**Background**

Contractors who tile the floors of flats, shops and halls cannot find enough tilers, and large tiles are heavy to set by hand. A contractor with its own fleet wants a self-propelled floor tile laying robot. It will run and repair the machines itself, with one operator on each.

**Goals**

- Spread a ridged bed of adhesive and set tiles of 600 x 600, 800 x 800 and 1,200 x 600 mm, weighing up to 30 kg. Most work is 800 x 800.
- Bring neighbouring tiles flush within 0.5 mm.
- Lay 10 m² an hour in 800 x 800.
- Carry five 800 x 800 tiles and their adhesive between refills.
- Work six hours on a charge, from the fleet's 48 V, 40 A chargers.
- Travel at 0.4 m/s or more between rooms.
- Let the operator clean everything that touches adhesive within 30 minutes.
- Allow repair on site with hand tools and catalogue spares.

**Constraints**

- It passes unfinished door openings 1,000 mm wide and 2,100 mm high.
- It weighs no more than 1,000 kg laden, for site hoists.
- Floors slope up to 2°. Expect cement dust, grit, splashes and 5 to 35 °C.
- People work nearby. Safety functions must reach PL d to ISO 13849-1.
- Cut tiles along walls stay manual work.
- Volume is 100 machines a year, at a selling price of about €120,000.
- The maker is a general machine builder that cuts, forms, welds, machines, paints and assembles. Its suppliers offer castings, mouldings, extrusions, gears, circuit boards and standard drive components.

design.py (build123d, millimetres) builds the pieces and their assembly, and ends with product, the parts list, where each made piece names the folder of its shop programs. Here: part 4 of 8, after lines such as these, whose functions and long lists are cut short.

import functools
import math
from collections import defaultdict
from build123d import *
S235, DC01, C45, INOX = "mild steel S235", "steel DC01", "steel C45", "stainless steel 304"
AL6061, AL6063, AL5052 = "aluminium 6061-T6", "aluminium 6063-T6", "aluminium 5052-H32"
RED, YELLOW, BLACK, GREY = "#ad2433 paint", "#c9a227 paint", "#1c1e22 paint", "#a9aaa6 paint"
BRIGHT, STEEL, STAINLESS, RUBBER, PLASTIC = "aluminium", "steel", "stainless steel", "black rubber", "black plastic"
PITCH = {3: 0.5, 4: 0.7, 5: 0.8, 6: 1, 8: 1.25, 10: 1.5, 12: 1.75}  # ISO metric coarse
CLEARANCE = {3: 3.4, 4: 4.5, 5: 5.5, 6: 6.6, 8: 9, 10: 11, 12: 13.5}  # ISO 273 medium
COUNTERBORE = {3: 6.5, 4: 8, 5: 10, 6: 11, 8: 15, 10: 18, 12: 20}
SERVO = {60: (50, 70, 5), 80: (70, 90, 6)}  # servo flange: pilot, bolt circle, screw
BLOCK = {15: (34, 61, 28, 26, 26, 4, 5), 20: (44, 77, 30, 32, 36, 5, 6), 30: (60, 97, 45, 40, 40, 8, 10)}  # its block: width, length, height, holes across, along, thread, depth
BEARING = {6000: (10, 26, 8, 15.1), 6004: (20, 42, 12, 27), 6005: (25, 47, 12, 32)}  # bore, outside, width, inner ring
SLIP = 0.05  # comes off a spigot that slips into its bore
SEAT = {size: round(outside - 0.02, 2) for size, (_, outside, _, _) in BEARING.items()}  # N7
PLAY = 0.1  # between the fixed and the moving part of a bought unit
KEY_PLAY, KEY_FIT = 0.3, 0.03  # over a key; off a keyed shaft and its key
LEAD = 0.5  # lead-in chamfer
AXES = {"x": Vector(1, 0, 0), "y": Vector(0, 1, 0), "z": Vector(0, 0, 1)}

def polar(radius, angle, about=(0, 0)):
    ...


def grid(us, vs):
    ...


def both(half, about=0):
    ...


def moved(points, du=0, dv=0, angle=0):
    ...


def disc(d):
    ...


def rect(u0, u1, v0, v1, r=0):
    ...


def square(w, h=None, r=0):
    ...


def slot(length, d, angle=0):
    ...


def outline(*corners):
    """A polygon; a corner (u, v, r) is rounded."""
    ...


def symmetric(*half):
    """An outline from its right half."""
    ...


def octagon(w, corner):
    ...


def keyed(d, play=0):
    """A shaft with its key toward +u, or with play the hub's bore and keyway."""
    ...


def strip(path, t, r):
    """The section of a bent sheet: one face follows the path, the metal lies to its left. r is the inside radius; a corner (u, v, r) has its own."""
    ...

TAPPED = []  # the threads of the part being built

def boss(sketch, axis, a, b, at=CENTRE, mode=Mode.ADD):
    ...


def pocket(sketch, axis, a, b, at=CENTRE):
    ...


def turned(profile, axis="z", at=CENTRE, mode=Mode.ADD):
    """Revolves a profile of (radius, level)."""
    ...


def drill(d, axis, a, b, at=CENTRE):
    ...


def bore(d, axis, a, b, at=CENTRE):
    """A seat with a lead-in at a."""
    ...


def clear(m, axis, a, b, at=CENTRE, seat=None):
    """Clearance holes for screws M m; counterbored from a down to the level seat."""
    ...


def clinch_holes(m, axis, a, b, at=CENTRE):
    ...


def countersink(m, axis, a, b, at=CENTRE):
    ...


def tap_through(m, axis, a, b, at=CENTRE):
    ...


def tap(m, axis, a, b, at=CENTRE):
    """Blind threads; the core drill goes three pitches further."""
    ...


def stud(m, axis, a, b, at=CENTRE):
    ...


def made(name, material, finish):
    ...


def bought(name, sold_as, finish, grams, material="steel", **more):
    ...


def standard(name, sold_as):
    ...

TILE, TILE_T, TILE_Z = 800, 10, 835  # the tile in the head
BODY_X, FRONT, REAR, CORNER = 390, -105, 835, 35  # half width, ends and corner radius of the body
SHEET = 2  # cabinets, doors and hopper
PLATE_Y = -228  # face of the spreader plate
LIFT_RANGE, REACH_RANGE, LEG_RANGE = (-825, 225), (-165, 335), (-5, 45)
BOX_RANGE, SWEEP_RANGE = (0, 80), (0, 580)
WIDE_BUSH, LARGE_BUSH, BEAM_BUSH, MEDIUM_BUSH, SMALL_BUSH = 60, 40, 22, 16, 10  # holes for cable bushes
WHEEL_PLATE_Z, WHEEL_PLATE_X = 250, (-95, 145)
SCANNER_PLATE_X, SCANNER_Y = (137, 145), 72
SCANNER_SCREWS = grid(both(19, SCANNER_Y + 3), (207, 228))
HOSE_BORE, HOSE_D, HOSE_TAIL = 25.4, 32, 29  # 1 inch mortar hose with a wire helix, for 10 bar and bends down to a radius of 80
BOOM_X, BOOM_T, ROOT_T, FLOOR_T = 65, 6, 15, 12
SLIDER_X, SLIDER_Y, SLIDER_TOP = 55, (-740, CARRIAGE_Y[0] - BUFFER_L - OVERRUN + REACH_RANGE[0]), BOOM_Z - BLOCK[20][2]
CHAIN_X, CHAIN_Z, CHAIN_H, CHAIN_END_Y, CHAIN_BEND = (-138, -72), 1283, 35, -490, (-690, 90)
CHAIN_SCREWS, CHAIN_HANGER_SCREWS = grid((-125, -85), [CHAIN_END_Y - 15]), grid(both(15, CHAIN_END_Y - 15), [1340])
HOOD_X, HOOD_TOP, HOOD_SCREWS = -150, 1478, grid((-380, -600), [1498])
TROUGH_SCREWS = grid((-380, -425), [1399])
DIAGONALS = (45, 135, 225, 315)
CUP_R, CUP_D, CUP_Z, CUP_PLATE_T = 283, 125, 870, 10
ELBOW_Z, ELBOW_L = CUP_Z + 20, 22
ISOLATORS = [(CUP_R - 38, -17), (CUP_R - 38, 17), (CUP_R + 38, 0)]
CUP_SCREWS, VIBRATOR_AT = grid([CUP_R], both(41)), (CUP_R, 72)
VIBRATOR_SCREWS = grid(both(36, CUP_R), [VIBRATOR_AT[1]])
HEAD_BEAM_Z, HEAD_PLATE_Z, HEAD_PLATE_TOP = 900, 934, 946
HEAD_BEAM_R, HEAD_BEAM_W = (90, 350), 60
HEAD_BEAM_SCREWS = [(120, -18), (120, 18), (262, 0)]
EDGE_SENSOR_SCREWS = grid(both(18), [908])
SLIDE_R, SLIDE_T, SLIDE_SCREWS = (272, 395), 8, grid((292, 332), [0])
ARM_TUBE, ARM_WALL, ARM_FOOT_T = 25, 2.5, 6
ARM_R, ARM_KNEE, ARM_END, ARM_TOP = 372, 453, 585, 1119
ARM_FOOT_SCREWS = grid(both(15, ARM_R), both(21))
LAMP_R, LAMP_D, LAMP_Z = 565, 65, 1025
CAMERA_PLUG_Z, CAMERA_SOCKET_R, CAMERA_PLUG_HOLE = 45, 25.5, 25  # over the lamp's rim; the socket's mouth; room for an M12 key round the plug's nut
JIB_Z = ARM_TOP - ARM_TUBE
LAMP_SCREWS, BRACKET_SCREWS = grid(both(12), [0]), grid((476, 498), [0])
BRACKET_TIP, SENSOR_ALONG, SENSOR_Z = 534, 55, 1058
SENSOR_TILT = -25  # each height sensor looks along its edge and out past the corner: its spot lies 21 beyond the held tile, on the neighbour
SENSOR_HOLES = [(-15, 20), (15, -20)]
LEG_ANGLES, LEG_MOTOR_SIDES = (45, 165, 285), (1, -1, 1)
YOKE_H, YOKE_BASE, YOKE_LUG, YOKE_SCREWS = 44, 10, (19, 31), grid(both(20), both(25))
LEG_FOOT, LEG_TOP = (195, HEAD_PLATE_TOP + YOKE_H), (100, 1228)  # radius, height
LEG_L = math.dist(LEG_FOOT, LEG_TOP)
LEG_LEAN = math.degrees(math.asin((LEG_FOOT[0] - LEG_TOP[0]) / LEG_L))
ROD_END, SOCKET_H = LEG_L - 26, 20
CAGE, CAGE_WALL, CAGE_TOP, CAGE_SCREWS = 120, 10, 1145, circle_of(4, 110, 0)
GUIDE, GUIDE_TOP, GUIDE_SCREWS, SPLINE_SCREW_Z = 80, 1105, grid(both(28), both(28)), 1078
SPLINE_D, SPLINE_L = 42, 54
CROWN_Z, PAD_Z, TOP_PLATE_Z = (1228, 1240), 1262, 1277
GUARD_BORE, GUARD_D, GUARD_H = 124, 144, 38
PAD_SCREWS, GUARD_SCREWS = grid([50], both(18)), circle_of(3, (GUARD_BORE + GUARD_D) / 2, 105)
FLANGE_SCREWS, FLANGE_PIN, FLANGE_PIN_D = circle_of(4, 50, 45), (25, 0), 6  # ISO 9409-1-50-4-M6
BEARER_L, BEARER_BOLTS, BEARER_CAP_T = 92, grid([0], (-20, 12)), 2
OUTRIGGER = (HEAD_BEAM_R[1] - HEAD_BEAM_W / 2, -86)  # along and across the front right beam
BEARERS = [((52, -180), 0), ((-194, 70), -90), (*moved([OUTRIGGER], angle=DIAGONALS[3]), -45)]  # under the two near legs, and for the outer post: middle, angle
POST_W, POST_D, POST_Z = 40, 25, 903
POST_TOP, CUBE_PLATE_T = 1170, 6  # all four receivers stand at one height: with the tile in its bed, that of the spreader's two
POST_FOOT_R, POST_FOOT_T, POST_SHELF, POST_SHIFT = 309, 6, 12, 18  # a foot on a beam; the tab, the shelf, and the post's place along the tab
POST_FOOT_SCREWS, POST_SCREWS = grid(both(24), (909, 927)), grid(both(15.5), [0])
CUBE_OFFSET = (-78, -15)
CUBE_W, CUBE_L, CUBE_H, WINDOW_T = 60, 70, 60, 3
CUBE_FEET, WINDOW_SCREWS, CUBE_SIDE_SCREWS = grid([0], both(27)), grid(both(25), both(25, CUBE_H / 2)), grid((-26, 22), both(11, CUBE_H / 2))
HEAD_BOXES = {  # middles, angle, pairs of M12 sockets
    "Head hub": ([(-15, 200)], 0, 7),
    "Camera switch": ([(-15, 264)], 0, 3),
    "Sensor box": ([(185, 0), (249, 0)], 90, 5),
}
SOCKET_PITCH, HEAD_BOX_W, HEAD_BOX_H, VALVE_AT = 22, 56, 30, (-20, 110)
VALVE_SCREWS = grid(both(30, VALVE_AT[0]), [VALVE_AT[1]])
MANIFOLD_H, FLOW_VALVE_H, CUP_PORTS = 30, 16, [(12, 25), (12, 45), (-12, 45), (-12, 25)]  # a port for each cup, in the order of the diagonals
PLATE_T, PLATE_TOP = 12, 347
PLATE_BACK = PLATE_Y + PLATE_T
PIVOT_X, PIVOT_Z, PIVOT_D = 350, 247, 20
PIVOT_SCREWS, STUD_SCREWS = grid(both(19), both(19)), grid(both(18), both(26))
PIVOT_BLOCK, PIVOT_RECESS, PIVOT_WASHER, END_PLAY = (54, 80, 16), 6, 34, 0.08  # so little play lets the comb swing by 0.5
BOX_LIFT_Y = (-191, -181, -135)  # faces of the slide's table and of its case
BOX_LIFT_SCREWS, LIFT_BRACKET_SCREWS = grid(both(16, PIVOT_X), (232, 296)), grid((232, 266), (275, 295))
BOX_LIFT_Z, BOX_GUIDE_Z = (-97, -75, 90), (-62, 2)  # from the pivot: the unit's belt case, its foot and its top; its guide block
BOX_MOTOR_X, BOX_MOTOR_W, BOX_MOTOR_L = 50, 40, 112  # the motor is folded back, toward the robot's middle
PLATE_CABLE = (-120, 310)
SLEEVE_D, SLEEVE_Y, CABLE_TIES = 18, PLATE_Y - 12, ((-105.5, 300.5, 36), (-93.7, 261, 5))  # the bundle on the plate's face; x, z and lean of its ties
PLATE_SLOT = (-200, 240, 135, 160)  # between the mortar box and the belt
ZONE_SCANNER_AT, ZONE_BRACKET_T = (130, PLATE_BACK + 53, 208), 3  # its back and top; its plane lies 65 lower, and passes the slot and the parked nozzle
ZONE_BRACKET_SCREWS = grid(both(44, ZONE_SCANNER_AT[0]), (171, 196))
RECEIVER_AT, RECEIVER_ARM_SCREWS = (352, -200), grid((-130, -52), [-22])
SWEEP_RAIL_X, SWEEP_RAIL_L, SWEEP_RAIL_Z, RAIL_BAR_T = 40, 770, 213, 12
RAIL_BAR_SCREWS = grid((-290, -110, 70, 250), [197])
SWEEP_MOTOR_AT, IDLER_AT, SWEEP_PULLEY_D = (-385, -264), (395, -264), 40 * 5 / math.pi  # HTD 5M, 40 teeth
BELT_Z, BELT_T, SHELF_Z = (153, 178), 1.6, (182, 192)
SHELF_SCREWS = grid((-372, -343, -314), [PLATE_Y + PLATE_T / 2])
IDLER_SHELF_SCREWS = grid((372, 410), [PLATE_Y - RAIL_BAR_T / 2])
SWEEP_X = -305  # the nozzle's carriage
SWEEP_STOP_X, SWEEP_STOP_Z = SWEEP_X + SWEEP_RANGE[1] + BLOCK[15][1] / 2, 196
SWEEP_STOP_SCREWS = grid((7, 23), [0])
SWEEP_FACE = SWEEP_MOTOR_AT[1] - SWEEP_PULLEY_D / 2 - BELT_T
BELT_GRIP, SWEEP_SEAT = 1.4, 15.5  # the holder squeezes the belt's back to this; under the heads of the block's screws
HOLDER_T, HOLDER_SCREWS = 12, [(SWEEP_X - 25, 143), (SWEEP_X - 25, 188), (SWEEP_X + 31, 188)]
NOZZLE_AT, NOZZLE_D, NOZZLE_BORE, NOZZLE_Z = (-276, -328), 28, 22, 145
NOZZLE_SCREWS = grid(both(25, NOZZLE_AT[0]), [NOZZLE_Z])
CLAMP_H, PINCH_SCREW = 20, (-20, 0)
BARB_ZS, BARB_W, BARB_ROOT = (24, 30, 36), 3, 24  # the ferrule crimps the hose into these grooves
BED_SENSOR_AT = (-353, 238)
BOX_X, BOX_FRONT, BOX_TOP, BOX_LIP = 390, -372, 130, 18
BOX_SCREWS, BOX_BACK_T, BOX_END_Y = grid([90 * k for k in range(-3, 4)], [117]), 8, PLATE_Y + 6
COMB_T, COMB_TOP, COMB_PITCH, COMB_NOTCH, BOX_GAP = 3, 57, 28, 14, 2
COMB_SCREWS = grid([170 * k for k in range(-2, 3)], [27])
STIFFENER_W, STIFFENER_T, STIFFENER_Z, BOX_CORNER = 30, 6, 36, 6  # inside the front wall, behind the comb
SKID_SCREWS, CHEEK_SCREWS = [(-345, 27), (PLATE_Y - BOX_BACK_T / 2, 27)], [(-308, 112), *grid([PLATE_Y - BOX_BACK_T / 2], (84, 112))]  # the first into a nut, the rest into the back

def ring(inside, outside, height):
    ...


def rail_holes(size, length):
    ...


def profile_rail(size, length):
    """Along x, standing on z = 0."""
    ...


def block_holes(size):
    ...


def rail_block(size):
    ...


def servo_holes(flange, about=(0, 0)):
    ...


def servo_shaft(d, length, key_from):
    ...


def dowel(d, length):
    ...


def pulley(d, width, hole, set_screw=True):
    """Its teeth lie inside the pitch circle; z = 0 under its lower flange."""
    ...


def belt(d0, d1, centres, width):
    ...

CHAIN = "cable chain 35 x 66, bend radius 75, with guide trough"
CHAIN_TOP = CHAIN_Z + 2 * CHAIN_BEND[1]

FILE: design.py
@bought("Cable chain", CHAIN, "#34373c plastic", 700, "plastic")
def make_cable_chain():
    (y, r), w, link = CHAIN_BEND, CHAIN_X[1] - CHAIN_X[0], 20
    z, tail = CHAIN_Z + r, -370

    def loop(inset):
        a, b = r - inset, r - CHAIN_H + inset
        return ((disc(2 * a) - disc(2 * b)) & rect(-r, 0, -r, r)) + rect(0, CHAIN_END_Y - y, -a, -b) + rect(0, tail - y, b, a)

    joints = [(k * link, -r + CHAIN_H / 2, 0) for k in range(1, 8)] + [(*polar(r - CHAIN_H / 2, a), a + 90) for a in range(90, 271, 18)]
    with BuildPart() as p:
        boss(loop(0), "x", 0, w, [(y, z)])
        pocket(loop(4), "x", 6, w - 6, [(y, z)])
        for u, v, angle in joints:
            pocket(Rot(0, 0, angle) * ((disc(CHAIN_H + 6) - disc(CHAIN_H + 3.6)) & rect(0, CHAIN_H, *both(CHAIN_H / 2 + 1))), "x", 0, 1.5, [(y + u, z + v)])
            pocket(Rot(0, 0, angle) * rect(-2, 2, -CHAIN_H / 2 - 1, 2 - CHAIN_H / 2), "x", 0, w, [(y + u, z + v)])
        drill(5, "x", 0, 1.5, [(y + u, z + v) for u, v, _ in joints])
        boss(disc(11), "z", CHAIN_Z + CHAIN_H - 4, CHAIN_Z + CHAIN_H - 14, moved(CHAIN_SCREWS, -CHAIN_X[0]))
        tap_through(5, "z", CHAIN_Z + CHAIN_H, CHAIN_Z + CHAIN_H - 14, moved(CHAIN_SCREWS, -CHAIN_X[0]))
    return p.part


@bought("Chain trough", CHAIN, "#34373c plastic", 150, "plastic")
def make_chain_trough():
    with BuildPart() as p:
        boss(rect(CHAIN_X[0] - 4, -BOOM_X, CHAIN_TOP - CHAIN_H - 4, CHAIN_TOP + 4) - rect(CHAIN_X[0] - 0.5, CHAIN_X[1] + 0.5, CHAIN_TOP - CHAIN_H - 0.5, CHAIN_TOP + 0.5), "y", -440, -365)
        boss(rect(-440, -365, CHAIN_TOP - CHAIN_H - 38, CHAIN_TOP - CHAIN_H - 4), "x", -BOOM_X - 4, -BOOM_X)
        clear(5, "x", -BOOM_X - 4, -BOOM_X, TROUGH_SCREWS)
    return p.part


@made("Chain hanger", AL5052, BRIGHT)
def make_chain_hanger():  # z = 0 on the chain
    with BuildPart() as p:
        boss(strip([(-SLIDER_X, 36), (-SLIDER_X, 0), (CHAIN_X[0] - 4, 0)][::-1], 3, 3), "y", *both(30, CHAIN_SCREWS[0][1]))
        clear(5, "z", 0, 3, CHAIN_SCREWS)
        clear(5, "x", -SLIDER_X - 3, -SLIDER_X, moved(CHAIN_HANGER_SCREWS, 0, -CHAIN_Z - CHAIN_H))
    return p.part


@made("Chain hood", DC01, RED)
def make_chain_hood():
    with BuildPart() as p:
        boss(strip([(-BOOM_X, HOOD_TOP + 32), (-BOOM_X, HOOD_TOP), (HOOD_X, HOOD_TOP), (HOOD_X, 1382)][::-1], SHEET, SHEET), "y", -625, -355)
        pocket(outline((-440, 1382), (-500, 1430), (-625, 1430), (-625, 1382)), "x", HOOD_X - SHEET, HOOD_X)
        clear(5, "x", -BOOM_X - SHEET, -BOOM_X, HOOD_SCREWS)
    return p.part


# ---------------------------------------------------------------- head: suction frame

LEG_FEET = [moved(YOKE_SCREWS, *polar(LEG_FOOT[0], angle), angle + 90) for angle in LEG_ANGLES]


def on_diagonals(points):
    return [at for angle in DIAGONALS for at in moved(points, angle=angle)]


def head_box_screws(name, at=(0, 0), angle=0):
    return moved(grid(both(HEAD_BOXES[name][2] * SOCKET_PITCH / 2 + 10), [0]), *at, angle)


@made("Frame plate", AL6061, "#6f7174 paint")
def make_frame_plate():
    t, w, r = HEAD_PLATE_TOP - HEAD_PLATE_Z, HEAD_BEAM_W / 2, HEAD_BEAM_R[1]
    ends = {angle: [(*at, 4) for at in moved([(r, -w), (r, w)], angle=angle)] for angle in DIAGONALS}
    k, tip = w * math.sqrt(2), OUTRIGGER[1] - BEARER_L / 2
    outrigger = [(*at, 4) for at in moved([(r - 2 * w, -w), (r - 2 * w, tip), (r, tip), (r, w)], angle=DIAGONALS[3])]
    with BuildPart() as p:
        boss(outline(*ends[45], (80, 80 + k, 8), (80, 294, 8), (-110, 294, 8), (-110, 110 + k, 8), *ends[135], (-104 - k, 104, 8), (-242, 104, 6), (-242, 4, 6), (-110, 4, 8), (-110, k - 110, 8),
                     *ends[225], (k - 110, -110, 8), (4, -110, 8), (4, -230, 6), (104, -230, 6), (104, -104 - k, 8), *outrigger, (74 + k, -74, 8), (279, -74, 8), (279, 74, 8), (74 + k, 74, 8)), "z", 0, t)
        clear(6, "z", 0, t, on_diagonals(HEAD_BEAM_SCREWS + SLIDE_SCREWS) + GUIDE_SCREWS)
        clear(5, "z", 0, t, CAGE_SCREWS)
        tap_through(5, "z", t, 0, [at for foot in LEG_FEET for at in foot])
        tap_through(6, "z", 0, t, [at for middle, angle in BEARERS for at in moved(BEARER_BOLTS, *middle, angle)])
        tap_through(4, "z", t, 0, [hole for name, (places, angle, _) in HEAD_BOXES.items() for at in places for hole in head_box_screws(name, at, angle)] + VALVE_SCREWS)
    return p.part


@made("Head beam", AL6061, "#85878a paint")
def make_head_beam():
    (r0, r1), w, h = HEAD_BEAM_R, HEAD_BEAM_W / 2, HEAD_PLATE_Z - HEAD_BEAM_Z
    with BuildPart() as p:
        boss(rect(r0, r1, -w, w), "z", 0, h)
        pocket(rect(142, 228, 8 - w, w - 8, 9), "z", 0, h - 6)
        tap(6, "z", h, h - 17, HEAD_BEAM_SCREWS + SLIDE_SCREWS)
        tap(6, "z", 0, 11, ISOLATORS)
        tap(4, "y", -w, 12 - w, moved(POST_FOOT_SCREWS, POST_FOOT_R, -HEAD_BEAM_Z))
        tap(4, "x", r1, r1 - 10, moved(EDGE_SENSOR_SCREWS, 0, -HEAD_BEAM_Z))
    return p.part


@made("Leg bearer", AL6061, BRIGHT)
def make_leg_bearer():
    h = HEAD_PLATE_Z - HEAD_BEAM_Z
    with BuildPart() as p:
        boss(square(HEAD_BEAM_W, BEARER_L), "z", 0, h)
        clear(6, "z", 0, h, BEARER_BOLTS, seat=9)
        tap(4, "y", -BEARER_L / 2, 12 - BEARER_L / 2, moved(POST_FOOT_SCREWS, 0, -HEAD_BEAM_Z))
    return p.part


@made("Bearer cap", AL5052, BRIGHT)
def make_bearer_cap():  # on the bearer that has no post
    with BuildPart() as p:
        boss(rect(*both(HEAD_BEAM_W / 2), 0, HEAD_PLATE_Z - HEAD_BEAM_Z, 2), "y", -BEARER_CAP_T, 0)
        clear(4, "y", -BEARER_CAP_T, 0, moved(POST_FOOT_SCREWS, 0, -HEAD_BEAM_Z))
    return p.part


@bought("Isolating mount", "rubber mount 20 x 20, M6 stud and M6 thread", RUBBER, 20, "steel")
def make_isolating_mount():
    h = HEAD_BEAM_Z - CUP_Z - CUP_PLATE_T
    with BuildPart() as p:
        boss(disc(20), "z", 0, h)
        stud(6, "z", h, h + 9)
        tap_through(6, "z", 0, 9)
    return p.part


@made("Cup plate", AL6061, BRIGHT)
def make_cup_plate():  # about the cup
    with BuildPart() as p:
        boss(rect(-52, 52, -52, 92, 10), "z", 0, CUP_PLATE_T)
        pocket(slot(40, 20, 90), "z", 0, CUP_PLATE_T, [(0, -10)])
        countersink(6, "z", 0, CUP_PLATE_T, moved(ISOLATORS, -CUP_R))
        clear(5, "z", 0, CUP_PLATE_T, moved(CUP_SCREWS, -CUP_R))
        tap_through(5, "z", CUP_PLATE_T, 0, moved(VIBRATOR_SCREWS, -CUP_R))
    return p.part


@bought("Suction cup", "flat suction cup 125, NBR on an aluminium back, with an elbow for 6 mm tube", RUBBER, 320, "aluminium")
def make_suction_cup():
    h, elbow, r = CUP_Z - TILE_Z - TILE_T, ELBOW_Z - TILE_Z - TILE_T, CUP_D / 2
    with BuildPart() as p:
        turned([(r - 5, 0), (r, 0), (r - 8, 10), (r - 8, h), (8, h), (8, elbow + 7), (0, elbow + 7), (0, 6), (r - 12, 6)])
        boss(disc(12), "y", 0, -ELBOW_L, [(0, elbow)])
        drill(6, "z", 6, elbow + 3)
        drill(4, "y", 0, -ELBOW_L, [(0, elbow)])
        tap_through(5, "z", h, h - 12, moved(CUP_SCREWS, -CUP_R))
    return p.part


@bought("Vibrator", "brushless vibration motor 24 V 15 W, 6000 rpm", BLACK, 350, "aluminium")
def make_vibrator():
    with BuildPart() as p:
        boss(square(84, 26, 4), "z", 0, 6)
        boss(disc(34), "x", -29, 29, [(0, 19)])
        clear(5, "z", 0, 6, moved(VIBRATOR_SCREWS, -CUP_R, -VIBRATOR_AT[1]))
    return p.part


@bought("Edge sensor", "laser distance sensor 24 V 2 W, 0.01 mm, M12 plug", "#b9b9c4 paint", 200, "aluminium")
def make_edge_sensor():  # reads the held tile, which floats on its mounts; the height sensors read its neighbours
    with BuildPart() as p:
        boss(rect(-36, 36, -20, 30, 3), "x", 0, 22)
        pocket(rect(5, 17, -20, 20, 2), "z", -20, -19)
        clear(4, "x", 22, 0, moved(EDGE_SENSOR_SCREWS, 0, -HEAD_BEAM_Z), seat=16)
    return p.part


def head_box_sockets(name):
    pairs = HEAD_BOXES[name][2]
    return grid([(k - (pairs - 1) / 2) * SOCKET_PITCH for k in range(pairs)], both(13))


def head_box(name):
    length = HEAD_BOXES[name][2] * SOCKET_PITCH + 8
    with BuildPart() as p:
        boss(square(length + 24, 30, 4), "z", 0, 4)
        boss(square(length, HEAD_BOX_W, 4), "z", 0, HEAD_BOX_H)
        boss(disc(14), "z", HEAD_BOX_H, HEAD_BOX_H + 10, head_box_sockets(name))
        clear(4, "z", 0, 4, head_box_screws(name))
    return p.part


@bought("Head hub", "IP67 distributor 48 V 16 A and 24 V 8 A with EtherCAT junction and inclinometer, 14 M12 sockets, each with its own fuse", PLASTIC, 600, "plastic")
def make_head_hub():
    return head_box("Head hub")


@bought("Camera switch", "IP67 gigabit switch 24 V 4 W with power for four cameras and their lamps, 6 M12 sockets", PLASTIC, 280, "plastic")
def make_camera_switch():
    return head_box("Camera switch")


@bought("Sensor box", "IP67 EtherCAT box 24 V 3 W with eight analogue inputs, 10 M12 sockets", PLASTIC, 320, "plastic")
def make_sensor_box():
    return head_box("Sensor box")


@bought("Release valve", "vacuum release valve 24 V 5 W, vents only when powered, on a manifold with inlet check valve, pressure sensor and four M10 ports", BRIGHT, 380, "aluminium")
def make_release_valve():
    with BuildPart() as p:
        boss(square(72, 20, 3), "z", 0, 4)
        boss(rect(-23, 23, -15, 56, 2), "z", 0, MANIFOLD_H)
        boss(square(26, 26, 4), "z", MANIFOLD_H, 62)
        clear(4, "z", 0, 4, moved(VALVE_SCREWS, -VALVE_AT[0], -VALVE_AT[1]))
        tap_through(10, "z", MANIFOLD_H, MANIFOLD_H - 12, CUP_PORTS)
    return p.part


@bought("Flow valve", "self-closing vacuum flow valve M10 for 6 mm tube, shuts at 8 l/min, bleeds 3 l/min", "brass", 18, "brass")
def make_flow_valve():  # shuts off a cup that leaks; the two cups beside it alone hold 1240 N at 60 kPa
    with BuildPart() as p:
        boss(octagon(14, 4), "z", 0, 9)
        boss(disc(12), "z", 9, FLOW_VALVE_H)
        stud(10, "z", 0, -10)
        drill(4, "z", -10, FLOW_VALVE_H)
    return p.part


# ---------------------------------------------------------------- head: camera arms, along x from the head's axis

ARM_FOOT_Z = HEAD_PLATE_TOP + SLIDE_T
STRUT_Z = ARM_FOOT_Z + ARM_FOOT_T
STRUT_SLOPE = math.atan2(ARM_TOP - ARM_TUBE / 2 - STRUT_Z, ARM_KNEE + 6 - ARM_R)
STRUT_L = (ARM_TOP - ARM_TUBE / 2 - STRUT_Z) / math.sin(STRUT_SLOPE)
STRUT_ANGLE = math.degrees(STRUT_SLOPE)
KNEE_R = ARM_R + STRUT_L * math.cos(STRUT_SLOPE)
SENSOR_SCREWS, BRACKET_NUTS = moved(SENSOR_HOLES, SENSOR_ALONG, SENSOR_Z - JIB_Z, SENSOR_TILT), [polar(BRACKET_TIP - r, 45) for r, _ in BRACKET_SCREWS]


@made("Arm slide", AL6061, BRIGHT)
def make_arm_slide():  # its slot centres the camera over the corner of the tile
    with BuildPart() as p:
        boss(rect(*SLIDE_R, -29, 29, 2), "z", 0, SLIDE_T)
        pocket(slot(58, CLEARANCE[6]), "z", 0, SLIDE_T, [((SLIDE_SCREWS[0][0] + SLIDE_SCREWS[1][0]) / 2, 0)])
        tap_through(4, "z", SLIDE_T, 0, ARM_FOOT_SCREWS)
    return p.part


@made("Arm foot", AL6061, BRIGHT)
def make_arm_foot():
    with BuildPart() as p:
        boss(square(46, 56, 2), "z", 0, ARM_FOOT_T)
        clear(4, "z", 0, ARM_FOOT_T, moved(ARM_FOOT_SCREWS, -ARM_R))
        drill(8, "z", 0, ARM_FOOT_T)
    return p.part


def mitred_tube(length, start, end):
    """Along x; start, end: degrees by which each cut leans toward +x as it rises."""
    h, lean = ARM_TUBE / 2, [ARM_TUBE / 2 * math.tan(math.radians(angle)) for angle in (start, end)]
    with BuildPart() as p:
        boss(outline((-lean[0], -h), (length - lean[1], -h), (length + lean[1], h), (lean[0], h)), "y", -h, h)
        pocket(square(ARM_TUBE - 2 * ARM_WALL), "x", -ARM_TUBE, length + ARM_TUBE)
    return p.part


@made("Arm strut", AL6061, GREY)
def make_arm_strut():
    with BuildPart() as p:
        add(mitred_tube(STRUT_L, STRUT_ANGLE - 90, STRUT_ANGLE / 2))
        drill(4, "y", *both(ARM_TUBE / 2), [(0.45 * STRUT_L, 0)])  # vents the tube while it is welded
    return p.part


@made("Arm jib", AL6061, GREY)
def make_arm_jib():
    h, screws = ARM_TUBE / 2, moved(LAMP_SCREWS, LAMP_R - KNEE_R) + moved(BRACKET_SCREWS, -KNEE_R)
    with BuildPart() as p:
        add(mitred_tube(ARM_END - KNEE_R, -STRUT_ANGLE / 2, 0))
        clear(4, "z", -h, ARM_WALL - h, screws)
        drill(COUNTERBORE[4], "z", h, h - ARM_WALL, screws)  # the heads pass the upper wall and bear on the lower
    return p.part


@made("Lamp shade", AL6061, "#c9cacc paint")
def make_lamp_shade():
    h, r = JIB_Z - LAMP_Z, LAMP_D / 2
    with BuildPart() as p:
        turned([(0, h - 10), (r - 6, h - 10), (r - 6, 7), (r - 3, 7), (r - 3, 0), (r, 0), (r, h - 7), (r - 1, h - 6), (24, h - 6), (24, h), (0, h)])
        tap_through(4, "z", h, h - 10, LAMP_SCREWS)
        tap_through(4, "x", r, r - 7, [(0, 22)])
        drill(CAMERA_PLUG_HOLE, "x", -r, 0, [(0, CAMERA_PLUG_Z)])  # the camera's M12 plug goes in from outside, and its nut stands out
    return p.part


@bought("Camera", "C-mount camera with ring lamp 24 V 6 W, M12 socket at the side", "white plastic", 220, "aluminium")
def make_camera():
    r = LAMP_D / 2 - PLAY
    with BuildPart() as p:
        turned([(0, 6), (11, 6), (12, 0), (r - 3, 0), (r - 3, 7), (r - 6, 7), (r - 6, 34), (0, 34)])
        boss(rect(-8, 20, -14, 14, 2), "z", 34, 57)
        boss(disc(12), "x", -8, -CAMERA_SOCKET_R, [(0, CAMERA_PLUG_Z)])
    return p.part


@made("Sensor bracket", AL5052, "#8d8f93 paint")
def make_sensor_bracket():  # x = 0 at its tip; its flanges lie along the edges of the tile
    t, side, edge = SHEET, 82, 2 * SHEET
    with BuildPart() as p:
        boss(outline((edge, edge + 14), (edge + 14, edge), (side, edge), (side, edge + 8), (edge + 8, side), (edge, side)), "z", -t, 0)
        for axis in "xy":
            boss(strip([(edge + 4, 0), (0, 0), (0, -69)], t, t), axis, edge + 18, side)
        for axis in "xy":
            clinch_holes(4, axis, 0, t, SENSOR_SCREWS)
        clinch_holes(4, "z", -t, 0, BRACKET_NUTS)
    return p.part


@bought("Height sensor", "laser distance sensor 24 V 2 W, 0.01 mm, M12 plug", "#9d9e98 paint", 90, "aluminium")
def make_height_sensor():
    with BuildPart() as p:
        boss(square(44, 54, 3), "z", -10, 10)
        pocket(rect(-15, 15, -6, 6, 2), "y", -27, -26)
        clear(4, "z", -10, 10, SENSOR_HOLES)
    return p.part


# ---------------------------------------------------------------- head: posts and laser receivers


def post_section():
    """An extruded tube with thick ends."""
    return square(POST_W, POST_D) - square(23, POST_D - 8)


def post(window):
    h = POST_TOP - POST_Z
    with BuildPart() as p:
        boss(post_section(), "z", 0, h)
        tap(4, "z", h, h - 11, POST_SCREWS)
        tap(4, "z", 0, 14, POST_SCREWS)
        if window:
            pocket(square(22, 28, 4), "y", *both(POST_D / 2), [(0, h - 24)])
    return p.part


@made("Window post", AL6063, GREY)
def make_window_post():
    return post(window=True)


@made("Plain post", AL6063, GREY)
def make_plain_post():
    return post(window=False)


POST_AT = (POST_SHIFT, -POST_FOOT_T - POST_D / 2)  # on its foot


@made("Post foot", AL6061, BRIGHT)
def make_post_foot():  # y = 0 on the beam or bearer, z = 0 under the post
    tip, (left, right), under, top = -HEAD_BEAM_W / 2 - 2, both(POST_W / 2, POST_SHIFT), HEAD_BEAM_Z - POST_Z, HEAD_PLATE_Z - POST_Z - 0.5
    with BuildPart() as p:
        boss(outline((tip, under), (left, under, 5), (left, -POST_SHELF), (right, -POST_SHELF), (right, top), (tip, top)), "y", -POST_FOOT_T, 0)
        boss(square(POST_W, POST_D), "z", -POST_SHELF, 0, [POST_AT])
        countersink(4, "y", -POST_FOOT_T, 0, moved(POST_FOOT_SCREWS, 0, -POST_Z))
        clear(4, "z", -POST_SHELF, 0, moved(POST_SCREWS, *POST_AT))
        drill(MEDIUM_BUSH, "z", -POST_SHELF, 0, [POST_AT])  # passes an M12 plug while its bush is out
    return p.part


@made("Receiver plate", AL6061, GREY)
def make_receiver_plate():  # fits a post that stands square or on either diagonal
    with BuildPart() as p:
        boss(square(CUBE_W - 4, CUBE_L + 2, 2), "z", 0, CUBE_PLATE_T)
        countersink(4, "z", CUBE_PLATE_T, 0, POST_SCREWS + moved(POST_SCREWS, angle=-45) + moved(POST_SCREWS, angle=45))
        clear(4, "z", 0, CUBE_PLATE_T, CUBE_FEET)
        drill(SMALL_BUSH, "z", 0, CUBE_PLATE_T)
    return p.part


@made("Offset plate", AL6061, GREY)
def make_offset_plate():  # about the receiver
    u, v = -CUBE_OFFSET[0], -CUBE_OFFSET[1]
    with BuildPart() as p:
        boss(outline((-28, -36, 2), (28, -36, 6), (u + 24, v - 24, 6), (u + 24, v + 24, 6), (-28, v + 24, 2)), "z", 0, CUBE_PLATE_T)
        countersink(4, "z", CUBE_PLATE_T, 0, moved(POST_SCREWS, u, v, -45))
        clear(4, "z", 0, CUBE_PLATE_T, CUBE_FEET)
        drill(SMALL_BUSH, "z", 0, CUBE_PLATE_T)
    return p.part


@made("Receiver housing", AL6061, "#cfd0d0 paint")
def make_receiver_housing():
    front, back = WINDOW_T - CUBE_L / 2, CUBE_L / 2
    with BuildPart() as p:
        boss(rect(*both(CUBE_W / 2), 0, CUBE_H), "y", front, back)
        pocket(rect(-22, 22, 8, CUBE_H - 8, 9), "y", front, back - 5)
        tap(3, "y", front, front + 8, WINDOW_SCREWS)
        tap_through(4, "z", 0, 8, CUBE_FEET)
        drill(10, "z", 0, 8)
        clear(3, "x", -CUBE_W / 2, -22, CUBE_SIDE_SCREWS)
    return p.part


@made("Receiver window", "acrylic", "#74777f plastic")
def make_receiver_window():
    with BuildPart() as p:
        boss(rect(*both(CUBE_W / 2), 0, CUBE_H, 1), "y", 0, WINDOW_T)
        clear(3, "y", 0, WINDOW_T, WINDOW_SCREWS)
    return p.part


@bought("Laser receiver", "laser plane receiver module 24 V 1 W", PLASTIC, 90, "plastic")
def make_laser_receiver():
    with BuildPart() as p:
        boss(rect(-22, 8, 14, CUBE_H - 14, 3), "y", -31, 28)
        tap_through(3, "x", -22, -13, CUBE_SIDE_SCREWS)
    return p.part


# ---------------------------------------------------------------- head: legs, middle guide and crown


@made("Joint yoke", AL6061, GREY)
def make_joint_yoke():  # about its pivot, which runs along x
    (inner, outer), width = YOKE_LUG, BEARING[6000][2]
    with BuildPart() as p:
        boss(square(2 * outer, 64), "z", -YOKE_H, YOKE_BASE - YOKE_H)
        for side in (-1, 1):
            boss(disc(36) + rect(-18, 18, YOKE_BASE - YOKE_H, 0), "x", side * inner, side * outer)
            bore(SEAT[6000], "x", side * outer, side * (outer - width))
        drill(21, "x", -outer, outer)
        clear(5, "z", YOKE_BASE - YOKE_H, -YOKE_H, YOKE_SCREWS)
    return p.part


@made("Joint cross", C45, "blackened steel")
def make_joint_cross():
    with BuildPart() as p:
        boss(octagon(2 * YOKE_LUG[0] - 1, 9), "z", -9, 9)
        for axis in "xy":
            drill(10, axis, *both(YOKE_LUG[0]))
    return p.part


@standard("Joint pin", "ISO2338 10x24")
def make_joint_pin():
    return dowel(10, 24)


CYLINDER = "servo electric cylinder 48 V 100 W, ball screw 12 x 4, stroke 50, 1 kN, folded motor, brake, multi-turn absolute encoder, built-in EtherCAT drive"


@bought("Leg cylinder", CYLINDER, GREY, 1500, "aluminium")
def make_leg_cylinder():  # z = 0 at the lower joint; the motor lies toward +y
    base, body, front = YOKE_H, YOKE_H + 38, ROD_END - 20
    with BuildPart() as p:
        boss(rect(-26, 26, -31, 80, 3), "z", base, body)
        boss(square(46, r=4), "z", body, front)
        for axis in "xy":
            for side in (-1, 1):
                pocket(square(2.5, front - body - 34), axis, side * 21, side * 23, grid((-9, 0, 9), [(body + front) / 2 - 3]))
        boss(octagon(40, 4), "z", body, front - 16, [(0, 56)])
        boss(disc(26), "z", front, front + 4)
        drill(18 + PLAY, "z", body + 10, front + 4)
        tap_through(5, "z", base, base + 13, YOKE_SCREWS)
    return p.part


@bought("Leg rod", CYLINDER, "chrome", 250)
def make_leg_rod():
    with BuildPart() as p:
        boss(disc(18), "z", YOKE_H + 48 - LEG_RANGE[0], ROD_END)
        tap_through(10, "z", ROD_END, ROD_END - 18)
    return p.part


BALL_JOINT = "axial ball joint M10 with rubber boot"


@bought("Ball stud", BALL_JOINT, STEEL, 40)
def make_ball_stud():  # about its ball
    with BuildPart() as p:
        Sphere(9)
        boss(disc(9), "z", ROD_END - LEG_L + 5, 0)
        boss(octagon(16, 4.5), "z", ROD_END - LEG_L, ROD_END - LEG_L + 5)
        stud(10, "z", ROD_END - LEG_L, ROD_END - LEG_L - 15)
    return p.part


@bought("Ball socket", BALL_JOINT, BLACK, 60)
def make_ball_socket():
    with BuildPart() as p:
        turned([(0, -4), (11, -4), (14, 0), (14, 8), (11, 12), (11, SOCKET_H), (0, SOCKET_H)])
        Sphere(9 + PLAY / 2, mode=Mode.SUBTRACT)
        stud(10, "z", SOCKET_H, SOCKET_H + 15)
    return p.part


SEAT_AT = polar(SOCKET_H, 90 + LEG_LEAN, LEG_TOP)  # where a socket meets its pad: radius, height


@made("Ball pad", AL6061, "#c4c5c3 paint")
def make_ball_pad():  # z = 0 on the crown plate
    seat, h, slope = (SEAT_AT[0], SEAT_AT[1] - CROWN_Z[1]), PAD_Z - CROWN_Z[1], math.tan(math.radians(LEG_LEAN))
    tip = polar(28, LEG_LEAN, seat)
    top = polar(15, 90 + LEG_LEAN, tip)
    with BuildPart() as p:
        boss(outline((38, 0), (seat[0] - seat[1] / slope, 0), tip, top, (top[0] - (top[1] - h) / slope, h, 20), (38, h)), "y", -28, 28)
        clear(6, "z", 0, h, PAD_SCREWS)
        through = Plane((seat[0], 0, seat[1]), z_dir=(-slope, 0, 1))
        extrude(through * disc(10), amount=20, mode=Mode.SUBTRACT)
        TAPPED.append({"male": False, "d": 10, "pitch": PITCH[10], "from": tuple(through.origin), "to": tuple(through.origin + through.z_dir * 15)})
    return p.part


PAD_BOLTS = [at for angle in LEG_ANGLES for at in moved(PAD_SCREWS, angle=angle)]

@made("Crown plate", AL6061, BRIGHT)
def make_crown_plate():
    t = CROWN_Z[1] - CROWN_Z[0]
    with BuildPart() as p:
        boss(disc(148), "z", 0, t)
        tap_through(6, "z", t, 0, PAD_BOLTS)
        tap_through(5, "z", 0, t, YOKE_SCREWS)
        clear(4, "z", 0, t, GUARD_SCREWS)
    return p.part


@made("Gimbal guard", AL6061, BRIGHT)
def make_gimbal_guard():
    with BuildPart() as p:
        add(ring(GUARD_BORE, GUARD_D, GUARD_H))
        tap(4, "z", GUARD_H, GUARD_H - 10, GUARD_SCREWS)
    return p.part


@made("Top plate", AL6061, "#c4c5c3 paint")
def make_top_plate():
    t = TOP_PLATE_Z - PAD_Z
    with BuildPart() as p:
        boss(square(124, r=3), "z", 0, t)
        clear(6, "z", 0, t, PAD_BOLTS)
        clear(6, "z", 0, t, FLANGE_SCREWS, seat=6)
        drill(FLANGE_PIN_D, "z", 0, t, [FLANGE_PIN])
        drill(18, "z", 0, t)
    return p.part


@standard("Flange pin", "ISO2338 6x16")
def make_flange_pin():
    return dowel(FLANGE_PIN_D, 16)


@made("Cage", AL6063, "#c4c5c3 paint")
def make_cage():
    h = CAGE_TOP - HEAD_PLATE_TOP
    with BuildPart() as p:
        boss(square(CAGE) - square(CAGE - 2 * CAGE_WALL), "z", 0, h)
        for axis in "xy":
            pocket(rect(-39, 39, 68, h - 18, 6), axis, *both(CAGE / 2))
        tap(5, "z", 0, 11, CAGE_SCREWS)
    return p.part


@made("Guide block", AL6061, BLACK)
def make_guide_block():
    h = GUIDE_TOP - HEAD_PLATE_TOP
    with BuildPart() as p:
        boss(square(GUIDE, r=4), "z", 0, h)
        drill(SPLINE_D - 2, "z", 0, h - SPLINE_L)
        bore(SPLINE_D, "z", h, h - SPLINE_L)
        tap(6, "z", 0, 15, GUIDE_SCREWS)
        for side in (-1, 1):
            tap_through(6, "x", side * GUIDE / 2, side * 20, [(0, SPLINE_SCREW_Z - HEAD_PLATE_TOP)])
    return p.part


SPLINE = "ball spline 25 with cylindrical nut and end flange"


@bought("Spline nut", SPLINE, STEEL, 450)
def make_spline_nut():
    with BuildPart() as p:
        boss(disc(SPLINE_D - SLIP), "z", -SPLINE_L, 0)
        pocket(disc(25 + PLAY) + rect(0, 15.5 + PLAY, *both(4 + PLAY / 2)), "z", -SPLINE_L, 0)
        pocket(square(12, 4), "z", SPLINE_SCREW_Z - GUIDE_TOP - 4, SPLINE_SCREW_Z - GUIDE_TOP + 4, grid([0], both(22)))
    return p.part


@bought("Spline shaft", SPLINE, STEEL, 800)
def make_spline_shaft():  # z = 0 on its flange
    with BuildPart() as p:
        boss(keyed(25), "z", -150, -12)
        boss(square(52, 62, 4), "z", -12, 0)
        tap_through(5, "z", 0, -12, YOKE_SCREWS)
    return p.part


# ---------------------------------------------------------------- spreader


def lift_bracket(side):
    t = BOX_LIFT_Y[2] - FRONT
    with BuildPart() as p:
        boss(rect(side * (LIFT_BRACKET_SCREWS[0][0] - 14), side * (PIVOT_X + 28), 215, 310, 3), "y", t, 0)
        clear(8, "y", t, 0, [(side * x, z) for x, z in LIFT_BRACKET_SCREWS], seat=t + 9)
        clear(6, "y", 0, t, [(side * x, z) for x, z in BOX_LIFT_SCREWS], seat=-11)
    return p.part


@made("Left lift bracket", AL6061, BRIGHT)
def make_left_lift_bracket():
    return lift_bracket(-1)


@made("Right lift bracket", AL6061, BRIGHT)
def make_right_lift_bracket():
    return lift_bracket(1)


BOX_LIFT = "guided servo slide 48 V 100 W, ball screw 12 x 4, stroke 80, 1 kN, recirculating guide for 166 N m, motor folded left or right, with brake, multi-turn absolute encoder and cover strip"


def box_lift(side):
    """About the pivot's height; y = 0 on the bracket."""
    face, (under, foot, top), motor = BOX_LIFT_Y[1] - BOX_LIFT_Y[2], BOX_LIFT_Z, -side * BOX_MOTOR_X
    way = outline((-9, face), (9, face), (9, face + 4), (20, face + 4), (20, face + 30), (-20, face + 30), (-20, face + 4), (-9, face + 4))
    with BuildPart() as p:
        boss(rect(-28, 28, face, 0, 2), "z", foot, top)
        boss(rect(motor - side * 22, side * 28, face, 0, 2), "z", under, foot)
        boss(octagon(BOX_MOTOR_W, 4), "z", foot, foot + BOX_MOTOR_L, [(motor, face / 2)])
        pocket(way, "z", BOX_GUIDE_Z[0] + BOX_RANGE[0], BOX_GUIDE_Z[1] + BOX_RANGE[1])
        tap_through(6, "y", 0, -14, moved(BOX_LIFT_SCREWS, -PIVOT_X, -PIVOT_Z))
    return p.part


@bought("Box lift", BOX_LIFT, "#9a9c9b paint", 2300, "aluminium")
def make_box_lift():
    return box_lift(-1)


@bought("Right box lift", BOX_LIFT, "#9a9c9b paint", 2300, "aluminium")
def make_right_box_lift():
    return box_lift(1)


@bought("Box lift table", BOX_LIFT, BRIGHT, 500, "aluminium")
def make_box_lift_table():
    table, face = BOX_LIFT_Y[0] - BOX_LIFT_Y[2], BOX_LIFT_Y[1] - BOX_LIFT_Y[2]
    with BuildPart() as p:
        boss(square(56, 84, 2), "y", table, face - PLAY)
        boss(rect(PLAY - 9, 9 - PLAY, face - 2, face + 5) + rect(PLAY - 20, 20 - PLAY, face + 4 + PLAY, face + 30 - PLAY), "z", *BOX_GUIDE_Z)
        tap_through(5, "y", table, face - PLAY, STUD_SCREWS)
    return p.part


STUD_FLANGE = BOX_LIFT_Y[0] - PLATE_BACK - PIVOT_BLOCK[2] - END_PLAY / 2
STUD_END = BOX_LIFT_Y[0] - PLATE_BACK - PIVOT_RECESS + END_PLAY / 2


@made("Pivot stud", C45, "blackened steel")
def make_pivot_stud():  # its flange and its washer hold the block between them
    r = (PIVOT_D - SLIP) / 2
    with BuildPart() as p:
        turned([(0, 0), (40, 0), (40, STUD_FLANGE), (r, STUD_FLANGE), (r, STUD_END - LEAD), (r - LEAD, STUD_END), (0, STUD_END)])
        countersink(5, "z", STUD_FLANGE, 0, STUD_SCREWS)
        tap_through(8, "z", STUD_END, 0)
    return p.part


def pivot_block(travel):
    w, h, t = PIVOT_BLOCK
    with BuildPart() as p:
        boss(square(w, h, 3), "y", 0, t)
        for d, depth in ((PIVOT_D, t), (PIVOT_WASHER + 2, PIVOT_RECESS)):
            pocket(slot(d + travel, d) if travel else disc(d), "y", 0, depth)
        tap_through(6, "y", 0, t, PIVOT_SCREWS)
    return p.part


@made("Pivot block", "phosphor bronze", "bronze")
def make_pivot_block():
    return pivot_block(0)


@made("Slotted pivot block", "phosphor bronze", "bronze")
def make_slotted_pivot_block():
    return pivot_block(10)


@made("Pivot washer", INOX, STAINLESS)
def make_pivot_washer():
    with BuildPart() as p:
        boss(disc(PIVOT_WASHER), "z", 0, 5)
        countersink(8, "z", 5, 0)
    return p.part


PIVOTS = grid(both(PIVOT_X), [PIVOT_Z])
RECEIVER_ARM_BOLTS = [(side * (RECEIVER_AT[0] + x), RECEIVER_AT[1] + y) for side in (-1, 1) for x, y in RECEIVER_ARM_SCREWS]


@made("Spreader plate", AL6061, "#b4b6bb paint")
def make_spreader_plate():  # y = 0 on its face
    ear, under = 294, SHELF_Z[1]
    with BuildPart() as p:
        boss(symmetric((300, 104, 8), (300, under, 5), (380, under), (380, ear, 2), (318, ear, 3), (318, PLATE_TOP, 8)), "y", 0, PLATE_T)
        for window in ((-35, 150, 230, 252), (162, 196, 224, 254), (210, 258, 224, 244), PLATE_SLOT):
            pocket(rect(*window, 4), "y", 0, PLATE_T)
        drill(7, "y", 0, PLATE_T, grid((-22, 86, 173), [321]) + grid((-5, 155), [338]))
        drill(MEDIUM_BUSH, "y", 0, PLATE_T, [PLATE_CABLE])
        countersink(6, "y", 0, PLATE_T, [hole for at in PIVOTS for hole in moved(PIVOT_SCREWS, *at)])
        tap_through(5, "y", 0, PLATE_T, RAIL_BAR_SCREWS)
        tap_through(6, "y", 0, PLATE_T, BOX_SCREWS)
        tap_through(4, "y", PLATE_T, 0, ZONE_BRACKET_SCREWS)
        tap(5, "z", PLATE_TOP, PLATE_TOP - 13, moved(RECEIVER_ARM_BOLTS, 0, -PLATE_Y))
        tap(6, "z", under, under + 13, moved(SHELF_SCREWS, 0, -PLATE_Y))
    return p.part


ZONE_SCANNER_SCREWS = moved(SCANNER_SCREWS, ZONE_SCANNER_AT[0] - SCANNER_Y - 3, ZONE_SCANNER_AT[2] - WHEEL_PLATE_Z)


@made("Zone scanner bracket", AL5052, BRIGHT)
def make_zone_scanner_bracket():  # holds a scanner behind the plate, from where it watches the floor under the tile
    (x, y, z), t = ZONE_SCANNER_AT, ZONE_BRACKET_T
    with BuildPart() as p:
        boss(strip([(x - 54, PLATE_BACK), (x - 29, PLATE_BACK), (x - 29, y), (x + 29, y), (x + 29, PLATE_BACK), (x + 54, PLATE_BACK)], t, t), "z", PLATE_SLOT[3], z - 3)
        clear(4, "y", PLATE_BACK, PLATE_BACK + t, ZONE_BRACKET_SCREWS)
        clear(3, "y", y, y + t, ZONE_SCANNER_SCREWS)
    return p.part


@bought("Cable tie", "nylon cable tie 4.8", PLASTIC, 1, "plastic")
def make_cable_tie():
    r = SLEEVE_D / 2
    with BuildPart() as p:
        add(ring(SLEEVE_D, SLEEVE_D + 2.6, 4.8))
        boss(rect(r + 0.5, r + 7, -3, 3, 1), "z", -1.5, 6.3)
        boss(rect(r + 6, r + 18, -0.65, 0.65), "z", 0, 4.8)
    return p.part


@made("Receiver arm", AL6061, "#b4b6bb paint")
def make_receiver_arm():  # about the receiver, on the top of the plate
    with BuildPart() as p:
        boss(outline((-142, 0), (28, 0), (28, 5), (-CUBE_W / 2 - 5, 5), (-CUBE_W / 2 - 5, 36), (-142, 36)), "y", -33, 33)
        clear(5, "z", 36, 0, RECEIVER_ARM_SCREWS + [(x, -y) for x, y in RECEIVER_ARM_SCREWS], seat=9)
        countersink(4, "z", 0, 5, CUBE_FEET)
        drill(10, "z", 0, 5)
    return p.part


SWEEP_RAIL_SCREWS = grid([SWEEP_RAIL_X + x for x in rail_holes(15, SWEEP_RAIL_L)], [SWEEP_RAIL_Z])
RAIL_BAR_Z = (187, 221)


@made("Rail bar", AL6061, BRIGHT)
def make_rail_bar():  # y = 0 on the plate
    with BuildPart() as p:
        boss(rect(SWEEP_RAIL_X - SWEEP_RAIL_L / 2, SWEEP_RAIL_X + SWEEP_RAIL_L / 2, *RAIL_BAR_Z), "y", -RAIL_BAR_T, 0)
        tap_through(4, "y", -RAIL_BAR_T, 0, SWEEP_RAIL_SCREWS)
        tap_through(4, "y", -RAIL_BAR_T, 0, moved(SWEEP_STOP_SCREWS, SWEEP_STOP_X, SWEEP_STOP_Z))
        countersink(5, "y", -RAIL_BAR_T, 0, RAIL_BAR_SCREWS)
        tap(5, "z", RAIL_BAR_Z[0], RAIL_BAR_Z[0] + 12, moved(IDLER_SHELF_SCREWS, 0, -PLATE_Y))
    return p.part


@made("Sweep stop", AL6061, BRIGHT)
def make_sweep_stop():
    with BuildPart() as p:
        boss(rect(0, 30, -8, 8), "y", -15, 0)
        clear(4, "y", -15, 0, SWEEP_STOP_SCREWS)
    return p.part


@bought("Sweep rail", "profile rail size 15 x 770", STEEL, 1100)
def make_sweep_rail():
    return profile_rail(15, SWEEP_RAIL_L)


@bought("Sweep block", "profile rail block size 15 with double wipers", STEEL, 180)
def make_sweep_block():
    return rail_block(15)


@made("Motor shelf", AL6061, BRIGHT)
def make_motor_shelf():  # the belt pulls it against the end of the rail bar
    t, (x, y), bar = SHELF_Z[1] - SHELF_Z[0], SWEEP_MOTOR_AT, SWEEP_RAIL_X - SWEEP_RAIL_L / 2
    end, back = SHELF_SCREWS[-1][0] + 8, PLATE_BACK + 8
    with BuildPart() as p:
        boss(outline((x - 38, y - 34, 2), (bar, y - 34, 2), (bar, PLATE_Y + 0.3), (end, PLATE_Y + 0.3, 2), (end, back, 2), (x - 38, back, 2)), "z", 0, t)
        drill(SERVO[60][0] + 0.3, "z", 0, t, [SWEEP_MOTOR_AT])
        countersink(5, "z", 0, t, servo_holes(60, SWEEP_MOTOR_AT))
        clear(6, "z", 0, t, SHELF_SCREWS)
    return p.part


SWEEP_MOTOR = "servo gear motor 48 V 200 W, right-angle planetary 16:1, multi-turn absolute encoder"


@bought("Sweep motor", SWEEP_MOTOR, "#23262d paint", 2900)
def make_sweep_motor():  # z = 0 on the shelf
    rise = 85
    with BuildPart() as p:
        boss(square(62, r=3), "z", 0, 10)
        boss(disc(SERVO[60][0]), "z", -3, 0)
        turned([(0, 10), (25, 10), (25, 20), (30, 20), (30, rise - 31), (0, rise - 31)])
        boss(outline((-31, rise - 31), (31, rise - 31), (31, rise + 31), (10, rise + 31, 6), (-31, rise - 10, 6)), "y", -31, 31)
        boss(disc(58), "x", 31, 85, [(0, rise)])
        boss(square(60, r=5), "x", 85, 150, [(0, rise)])
        boss(octagon(60, 8), "x", 150, 217, [(0, rise)])
        boss(rect(120, 165, -8, 8), "z", rise + 30, rise + 42)
        tap_through(5, "z", 0, 10, servo_holes(60))
        drill(14 + PLAY, "z", -3, 40)
    return p.part


@bought("Sweep motor shaft", SWEEP_MOTOR, STEEL, 120)
def make_sweep_motor_shaft():
    return servo_shaft(14, SHELF_Z[1] - BELT_Z[0] + 2, 10)


@bought("Sweep pulley", "toothed pulley HTD 5M, 40 teeth, 25 wide, keyed bore 14", "#55524c paint", 220, "aluminium")
def make_sweep_pulley():
    return pulley(SWEEP_PULLEY_D, BELT_Z[1] - BELT_Z[0], keyed(14, KEY_PLAY))


IDLER = "toothed idler HTD 5M, 40 teeth, 25 wide, with sealed bearings and spindle M10"


@bought("Idler", IDLER, BLACK, 260, "aluminium")
def make_idler():
    return pulley(SWEEP_PULLEY_D, BELT_Z[1] - BELT_Z[0], disc(20 + PLAY), set_screw=False)


@bought("Idler spindle", IDLER, STEEL, 90)
def make_idler_spindle():
    h = BELT_Z[1] - BELT_Z[0] + 4
    with BuildPart() as p:
        turned([(0, -4), (13, -4), (13, -PLAY), (10, -PLAY), (10, h + PLAY), (13, h + PLAY), (13, h + 1), (0, h + 1)])
        stud(10, "z", h + 1, h + 21)
    return p.part


@made("Idler shelf", S235, BLACK)
def make_idler_shelf():  # its slot tensions the belt
    x, y = IDLER_AT
    with BuildPart() as p:
        boss(rect(x - 32, x + 26, y - 20, PLATE_Y + 2, 3), "z", 0, 6)
        pocket(slot(20, 10.5), "z", 0, 6, [IDLER_AT])
        countersink(5, "z", 0, 6, IDLER_SHELF_SCREWS)
    return p.part


@standard("Idler nut", "ISO7040 M10")
def make_idler_nut():
    with BuildPart() as p:
        with BuildSketch():
            RegularPolygon(8, 6, major_radius=False)
        extrude(amount=8.4)
        turned([(0, 8.4), (7.5, 8.4), (6.4, 11.4), (0, 11.4)])
        drill(10, "z", 0, 11.4)
    return p.part


@bought("Sweep belt", "toothed belt HTD 1760-5M-25", RUBBER, 160, "rubber")
def make_sweep_belt():
    return belt(SWEEP_PULLEY_D, SWEEP_PULLEY_D, IDLER_AT[0] - SWEEP_MOTOR_AT[0], BELT_Z[1] - BELT_Z[0])


SWEEP_BLOCK_Y = PLATE_Y - RAIL_BAR_T - BLOCK[15][2]
SWEEP_BLOCK_SCREWS = moved(block_holes(15), SWEEP_X, SWEEP_RAIL_Z)


@made("Nozzle carriage", AL6061, "#8a8882 paint")
def make_nozzle_carriage():  # the holder presses the belt's teeth into the flutes of its groove
    with BuildPart() as p:
        boss(rect(SWEEP_FACE, SWEEP_BLOCK_Y, 135, 234), "x", -34, 40)
        pocket(rect(SWEEP_FACE, SWEEP_FACE + BELT_GRIP, BELT_Z[0] - 2.5, BELT_Z[1] + 2.5), "x", -34, 40)
        pocket(slot(BELT_Z[1] - BELT_Z[0] + 4, 3.4, 90), "y", SWEEP_FACE, SWEEP_FACE + BELT_GRIP + 2.2, grid(range(-25, 35, 5), [sum(BELT_Z) / 2]))  # HTD 5M
        clear(4, "y", SWEEP_FACE, SWEEP_BLOCK_Y, moved(SWEEP_BLOCK_SCREWS, -SWEEP_X), seat=SWEEP_BLOCK_Y - SWEEP_SEAT)
        tap(5, "y", SWEEP_FACE, SWEEP_FACE + 14, moved(HOLDER_SCREWS, -SWEEP_X))
    return p.part


@made("Nozzle holder", AL6061, "#8a8882 paint")
def make_nozzle_holder():
    x = BED_SENSOR_AT[0]
    with BuildPart() as p:
        boss(outline((SWEEP_X - 34, 134, 2), (NOZZLE_AT[0] + 32, 134, 2), (NOZZLE_AT[0] + 32, 236, 4), (x + 30, 236, 4), (x + 30, 273, 2), (x - 30, 273, 2), (x - 30, 202, 2), (SWEEP_X - 34, 202, 4)), "y", -HOLDER_T, 0)
        countersink(5, "y", -HOLDER_T, 0, HOLDER_SCREWS)
        tap_through(6, "y", -HOLDER_T, 0, NOZZLE_SCREWS)
        tap_through(4, "y", -HOLDER_T, 0, moved(SENSOR_HOLES, *BED_SENSOR_AT))
    return p.part


CLAMP_DEPTH = SWEEP_FACE - HOLDER_T - NOZZLE_AT[1]


@made("Nozzle clamp", AL6061, "#8a8882 paint")
def make_nozzle_clamp():  # a slit collar, about the nozzle
    ear = CLAMP_DEPTH - 10
    with BuildPart() as p:
        boss(symmetric((18, -26, 3), (18, ear, 1.5), (32, ear), (32, CLAMP_DEPTH)), "z", *both(CLAMP_H / 2))
        drill(NOZZLE_D, "z", *both(CLAMP_H / 2))
        pocket(rect(-1.5, 1.5, -26, 0), "z", *both(CLAMP_H / 2))
        clear(6, "y", ear, CLAMP_DEPTH, moved(NOZZLE_SCREWS, -NOZZLE_AT[0], -NOZZLE_Z))
        clear(5, "x", -18, -1.5, [PINCH_SCREW])
        tap_through(5, "x", 18, 1.5, [PINCH_SCREW])
    return p.part


@made("Nozzle", INOX, STAINLESS)
def make_nozzle():
    r, tail = (NOZZLE_D - SLIP) / 2, 45 - HOSE_TAIL
    with BuildPart() as p:
        turned([(NOZZLE_BORE / 2, -45), (r, -45), (r, tail), (HOSE_BORE / 2, tail), (HOSE_BORE / 2, 41), (12, 45), (NOZZLE_BORE / 2, 45)])
        for z in BARB_ZS:
            pocket(disc(NOZZLE_D) - disc(BARB_ROOT), "z", z, z + BARB_W)
    return p.part


# ---------------------------------------------------------------- mortar box; y = 0 on the spreader plate

BOX_DEPTH = BOX_FRONT - PLATE_Y
MORTAR = "#77766f paint"


@made("Mortar box", INOX, MORTAR)
def make_mortar_box():  # front and ends; it comes off its back for washing, by screws that lie outside the mortar
    end = BOX_END_Y - PLATE_Y
    with BuildPart() as p:
        boss(strip([(-BOX_X, end), (-BOX_X, BOX_DEPTH), (BOX_X, BOX_DEPTH), (BOX_X, end)], SHEET, BOX_CORNER), "z", BOX_LIP, BOX_TOP)
        clinch_holes(4, "y", BOX_DEPTH, BOX_DEPTH + SHEET, COMB_SCREWS)
        for x in both(BOX_X):
            clinch_holes(4, "x", x, x - math.copysign(SHEET, x), moved(SKID_SCREWS[:1] + CHEEK_SCREWS[:1], -PLATE_Y))
            clear(4, "x", x, x - math.copysign(SHEET, x), moved(SKID_SCREWS[1:] + CHEEK_SCREWS[1:], -PLATE_Y))
    return p.part


@made("Box stiffener", INOX, MORTAR)
def make_box_stiffener():  # welded to the front and both ends: the wheels' 800 N on the comb bend it by 1.2, at 100 N/mm2
    x, front = BOX_X - SHEET, BOX_DEPTH + SHEET
    with BuildPart() as p:
        boss(symmetric((x, front, BOX_CORNER), (x, front + STIFFENER_W)), "z", 0, STIFFENER_T)
    return p.part


@made("Box back", INOX, MORTAR)
def make_box_back():  # leads when the robot backs away, as low as the comb, and bears the wheels' whole pull if it catches
    x = BOX_X - SHEET
    with BuildPart() as p:
        boss(rect(-x, x, BOX_GAP, BOX_TOP), "y", -BOX_BACK_T, 0)
        clear(6, "y", -BOX_BACK_T, 0, BOX_SCREWS)
        for side in (-1, 1):
            tap(4, "x", side * x, side * (x - 12), moved(SKID_SCREWS[1:] + CHEEK_SCREWS[1:], -PLATE_Y))
    return p.part


@made("Comb", "wear steel 450 HB", MORTAR)
def make_comb():
    count = int(2 * (BOX_X - 20) // COMB_PITCH) + 1
    with BuildPart() as p:
        boss(rect(6 - BOX_X, BOX_X - 6, BOX_GAP, COMB_TOP), "y", -COMB_T, 0)
        pocket(rect(*both(COMB_NOTCH / 2), -10, BOX_GAP + COMB_NOTCH, 3), "y", -COMB_T, 0, grid([(k - (count - 1) / 2) * COMB_PITCH for k in range(count)], [0]))
        pocket(slot(9, CLEARANCE[4], 90), "y", -COMB_T, 0, COMB_SCREWS)  # slots take up wear
    return p.part


@made("Comb strip", INOX, STAINLESS)
def make_comb_strip():
    with BuildPart() as p:
        boss(rect(6 - BOX_X, BOX_X - 6, BOX_LIP, BOX_LIP + 17, 1), "y", -SHEET, 0)
        clear(4, "y", -SHEET, 0, COMB_SCREWS)
    return p.part


@made("Box skirt", INOX, MORTAR)
def make_box_skirt():  # carries the comb's upper edge round the ends
    with BuildPart() as p:
        boss(rect(BOX_FRONT, BOX_END_Y, BOX_GAP + 2, COMB_TOP, 2), "x", 0, COMB_T)
        clear(4, "x", 0, COMB_T, SKID_SCREWS)
    return p.part


@made("Box skid", "wear steel 450 HB", "#999892 paint")
def make_box_skid():
    with BuildPart() as p:
        boss(rect(BOX_FRONT - 6, BOX_END_Y, BOX_GAP, 36, 4), "x", 0, COMB_T)
        clear(4, "x", 0, COMB_T, SKID_SCREWS)
    return p.part


@made("Box cheek", INOX, MORTAR)
def make_box_cheek():
    with BuildPart() as p:
        boss(outline((-324, 74, 2), (BOX_END_Y, 74, 2), (BOX_END_Y, 92, 2), (PLATE_Y + 40, 92, 2), (PLATE_Y + 40, BOX_TOP - 4, 2), (-324, BOX_TOP - 4, 2)), "x", 0, COMB_T)
        clear(4, "x", 0, COMB_T, CHEEK_SCREWS)
    return p.part


@made("Box rib", INOX, MORTAR)
def make_box_rib():  # welded on the cheek; holds the skirt's upper edge against the wall
    with BuildPart() as p:
        boss(rect(-293, -283, 42, 100, 2), "x", 0, COMB_T)
    return p.part


# ---------------------------------------------------------------- assembly: every copy, in the order in which it goes on

WAYS = {sign + axis: way * (1 if sign == "+" else -1) for axis, way in AXES.items() for sign in "+-"}
PLACES, BODIES, JOINS = defaultdict(list), defaultdict(list), []
HERE, OUTSIDE = Location(), 2000


def facing(way, origin, across=None):
    """A place whose z points along way; across: its x."""
    return Plane(origin, x_dir=WAYS[across or ("+y" if way[1] == "x" else "+x")], z_dir=WAYS[way]).location
